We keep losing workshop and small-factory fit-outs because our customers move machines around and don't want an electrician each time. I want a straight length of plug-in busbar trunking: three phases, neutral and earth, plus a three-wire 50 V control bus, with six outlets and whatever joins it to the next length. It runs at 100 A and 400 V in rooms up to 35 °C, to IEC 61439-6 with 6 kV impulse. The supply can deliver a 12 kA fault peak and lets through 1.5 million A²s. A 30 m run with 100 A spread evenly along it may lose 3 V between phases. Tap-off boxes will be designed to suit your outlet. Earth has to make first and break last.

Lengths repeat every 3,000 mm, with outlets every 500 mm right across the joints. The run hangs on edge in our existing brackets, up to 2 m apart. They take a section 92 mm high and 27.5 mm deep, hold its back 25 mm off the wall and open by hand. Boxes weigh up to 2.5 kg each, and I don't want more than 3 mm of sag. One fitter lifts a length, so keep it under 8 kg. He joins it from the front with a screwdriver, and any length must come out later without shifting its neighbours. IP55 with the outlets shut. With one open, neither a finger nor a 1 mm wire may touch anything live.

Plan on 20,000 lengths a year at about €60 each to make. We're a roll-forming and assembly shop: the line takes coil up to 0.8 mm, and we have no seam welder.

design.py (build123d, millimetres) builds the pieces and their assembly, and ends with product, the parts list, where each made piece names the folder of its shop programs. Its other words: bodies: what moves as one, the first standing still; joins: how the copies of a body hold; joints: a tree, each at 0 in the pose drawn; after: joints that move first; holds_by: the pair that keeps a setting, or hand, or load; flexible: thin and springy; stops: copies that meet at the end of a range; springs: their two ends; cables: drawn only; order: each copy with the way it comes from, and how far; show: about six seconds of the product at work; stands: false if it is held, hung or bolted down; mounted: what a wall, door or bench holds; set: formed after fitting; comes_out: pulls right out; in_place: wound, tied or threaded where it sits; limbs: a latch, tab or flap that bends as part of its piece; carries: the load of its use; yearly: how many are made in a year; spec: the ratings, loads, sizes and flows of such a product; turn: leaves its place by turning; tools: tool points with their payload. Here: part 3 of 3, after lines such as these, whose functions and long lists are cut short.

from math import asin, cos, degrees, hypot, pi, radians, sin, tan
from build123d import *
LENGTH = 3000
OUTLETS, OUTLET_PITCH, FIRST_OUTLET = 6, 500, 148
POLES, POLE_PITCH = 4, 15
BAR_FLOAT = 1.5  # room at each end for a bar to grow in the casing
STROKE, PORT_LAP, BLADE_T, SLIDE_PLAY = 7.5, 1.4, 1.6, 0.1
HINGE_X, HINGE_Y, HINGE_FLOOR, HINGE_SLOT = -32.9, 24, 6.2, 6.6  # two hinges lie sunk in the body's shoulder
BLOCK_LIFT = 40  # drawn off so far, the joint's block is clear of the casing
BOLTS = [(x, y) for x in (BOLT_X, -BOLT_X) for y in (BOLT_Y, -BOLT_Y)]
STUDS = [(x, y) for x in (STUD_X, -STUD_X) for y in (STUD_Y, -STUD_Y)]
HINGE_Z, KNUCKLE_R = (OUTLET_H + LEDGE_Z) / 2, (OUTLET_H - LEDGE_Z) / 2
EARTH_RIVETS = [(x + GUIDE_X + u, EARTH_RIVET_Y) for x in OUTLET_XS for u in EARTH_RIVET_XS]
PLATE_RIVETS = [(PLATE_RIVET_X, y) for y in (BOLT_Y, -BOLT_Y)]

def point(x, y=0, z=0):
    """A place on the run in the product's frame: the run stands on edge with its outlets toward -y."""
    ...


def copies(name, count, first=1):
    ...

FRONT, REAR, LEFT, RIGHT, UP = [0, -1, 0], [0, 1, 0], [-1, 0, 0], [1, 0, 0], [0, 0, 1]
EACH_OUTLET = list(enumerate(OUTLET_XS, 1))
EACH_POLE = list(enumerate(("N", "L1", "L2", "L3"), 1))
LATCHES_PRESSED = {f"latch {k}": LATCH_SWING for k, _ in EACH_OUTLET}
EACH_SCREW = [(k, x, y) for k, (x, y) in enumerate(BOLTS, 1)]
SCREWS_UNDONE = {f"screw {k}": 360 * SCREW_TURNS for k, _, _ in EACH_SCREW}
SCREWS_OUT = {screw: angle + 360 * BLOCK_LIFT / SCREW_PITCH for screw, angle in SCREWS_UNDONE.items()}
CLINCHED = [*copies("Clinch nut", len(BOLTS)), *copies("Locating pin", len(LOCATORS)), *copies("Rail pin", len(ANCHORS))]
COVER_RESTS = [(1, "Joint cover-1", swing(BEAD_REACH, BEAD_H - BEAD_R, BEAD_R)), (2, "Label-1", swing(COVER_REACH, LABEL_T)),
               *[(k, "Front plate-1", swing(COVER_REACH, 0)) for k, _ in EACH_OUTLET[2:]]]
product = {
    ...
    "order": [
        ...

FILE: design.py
        {"group": "conductors", "steps": [
            {"put": ["Insulating rail-1"]},
            *[{"put": [f"@bar {pole}"], "from": RIGHT, "travel": LENGTH} for _, pole in EACH_POLE],
            {"put": copies("Bus strip", POLES - 1), "from": LEFT, "travel": LENGTH}]},
        {"put": ["Back channel-1"]},
        {"put": copies("Inner earth tab", OUTLETS), "from": FRONT, "travel": 40},
        {"put": copies("Earth tab", OUTLETS), "from": FRONT, "travel": 40},
        {"put": copies("Earth rivet", len(EARTH_RIVETS)), "from": REAR, "travel": 10},
        {"group": "back plate", "steps": [
            {"put": ["Back plate-1"]},
            {"put": CLINCHED, "from": REAR, "travel": 20},
            {"put": ["Back gasket-1"], "from": FRONT, "travel": 10}]},
        {"put": ["@back plate"], "from": REAR, "travel": 20},
        {"put": copies("Plate rivet", len(PLATE_RIVETS)), "from": REAR, "travel": 20},
        {"put": ["@conductors"], "from": FRONT, "travel": 40},
        {"put": copies("End insulator", 2), "from": FRONT, "travel": 40},
        {"put": copies("Compression limiter", len(BOLTS)), "from": FRONT, "travel": 40},
        {"put": ["Front plate-1"], "from": FRONT, "travel": 30},
        {"put": copies("Hem sealant", 4), "in_place": "poured"},
        *[step for k, x in EACH_OUTLET for step in (
            {"group": f"sprung shutter {k}", "steps": [{"put": [f"Shutter-{k}"]}, {"put": [f"Shutter spring-{k}"], "from": RIGHT, "travel": 20}]},
            {"group": f"outlet {k}", "steps": [
                {"put": [f"Outlet body-{k}"]},
                {"put": [f"@sprung shutter {k}"], "from": FRONT, "travel": 20},
                {"put": [f"Top plate-{k}"], "from": FRONT, "travel": 20},
                {"put": [f"Outlet seal-{k}"], "from": FRONT, "travel": 20},
                {"put": [f"Outlet seal-{k + OUTLETS}"], "from": REAR, "travel": 20},
                {"put": [f"Outlet cover-{k}"], "turn": {"at": point(x + HINGE_X, 0, HINGE_Z), "axis": [0, 0, -1], "angle": 90}, "from": FRONT, "travel": 20}]},  # pressed on its pins standing open, then shut
            {"put": [f"@outlet {k}"], "from": FRONT, "travel": 30})],
        {"group": "joint", "steps": [
            {"put": ["Contact carrier-1"]},
            {"put": copies("Bus bridge", POLES - 1), "from": REAR, "travel": 30},
            {"put": copies("Contact finger", 2 * POLES), "from": FRONT, "travel": 30},
            {"put": copies("Finger spring", 2 * POLES), "from": FRONT, "travel": 30},
            {"put": ["Carrier cap-1"], "from": FRONT, "travel": 20},
            {"put": copies("Stud seal", len(STUDS)), "from": FRONT, "travel": 20},
            {"put": ["Joint cover-1"], "from": FRONT, "travel": 40},
            {"put": copies("Joint seal", 2), "from": REAR, "travel": 40}]},
        {"put": ["@joint"], "from": FRONT, "travel": BLOCK_LIFT},
        *[step for k, _, _ in EACH_SCREW for step in (
            {"group": f"sealed screw {k}", "steps": [
                {"put": [f"Joint screw-{k}"]},
                {"put": [f"Conical washer-{k}"], "from": REAR, "travel": 40},
                {"put": [f"Screw seal-{k}"], "from": REAR, "travel": 40}]},  # greased, and stretched over the thread onto the neck
            {"put": [f"@sealed screw {k}"], "from": FRONT, "travel": 50})],
        {"put": ["Label-1"], "from": FRONT, "travel": 20},
    ],
    "show": [
        {"move": SCREWS_UNDONE, "seconds": 0.6},
        {"move": {"block": BLOCK_LIFT, **SCREWS_OUT}, "seconds": 0.8},
        {"move": {"block": 0, **SCREWS_UNDONE}, "seconds": 0.8},
        {"move": dict.fromkeys(SCREWS_UNDONE, 0), "seconds": 0.6},
        {"move": LATCHES_PRESSED, "seconds": 0.2},
        {"move": {f"cover {k}": angle for k, _, angle in COVER_RESTS}, "seconds": 1},
        {"move": {f"shutter {k}": STROKE for k, _ in EACH_OUTLET} | dict.fromkeys(LATCHES_PRESSED, 0), "seconds": 0.7},
        {"move": {f"shutter {k}": 0 for k, _ in EACH_OUTLET} | LATCHES_PRESSED, "seconds": 0.7},
        {"move": {f"cover {k}": 0 for k, _ in EACH_OUTLET}, "seconds": 1},
        {"move": dict.fromkeys(LATCHES_PRESSED, 0), "seconds": 0.2},
        {"move": {f"expansion {pole}": BAR_FLOAT for _, pole in EACH_POLE}, "seconds": 0.3},
        {"move": {f"expansion {pole}": 0 for _, pole in EACH_POLE}, "seconds": 0.3},
    ],
    "carries": [{"on": ["Front plate-1"], "newtons": 180}],
    "stands": False,
    "mounted": ["Back channel-1"],  # in hangers that are sold apart
    "spec": {
        "size": [3098, None, 101],
        "grams": 6700,
        "volts": 500, "amps": 100, "hz": 50, "ka": 8.2, "bil_kv": 6, "watts_lost": 89, "cooling": "AN", "ip": 55,
        "mates": [["Contact carrier-1", "busbar trunking joint"], ["End insulator-2", "busbar trunking end"], ["Top plate-1", "tap-off outlet"]],  # the maker's own faces under IEC 61439-6
        "swap": {"pull": UP, "grip": "Back channel-1", "release": "block", "live": False, "tools": True},  # with the blocks drawn off both its joints, a length is eased off the pins and comes out edgewise
    },
}
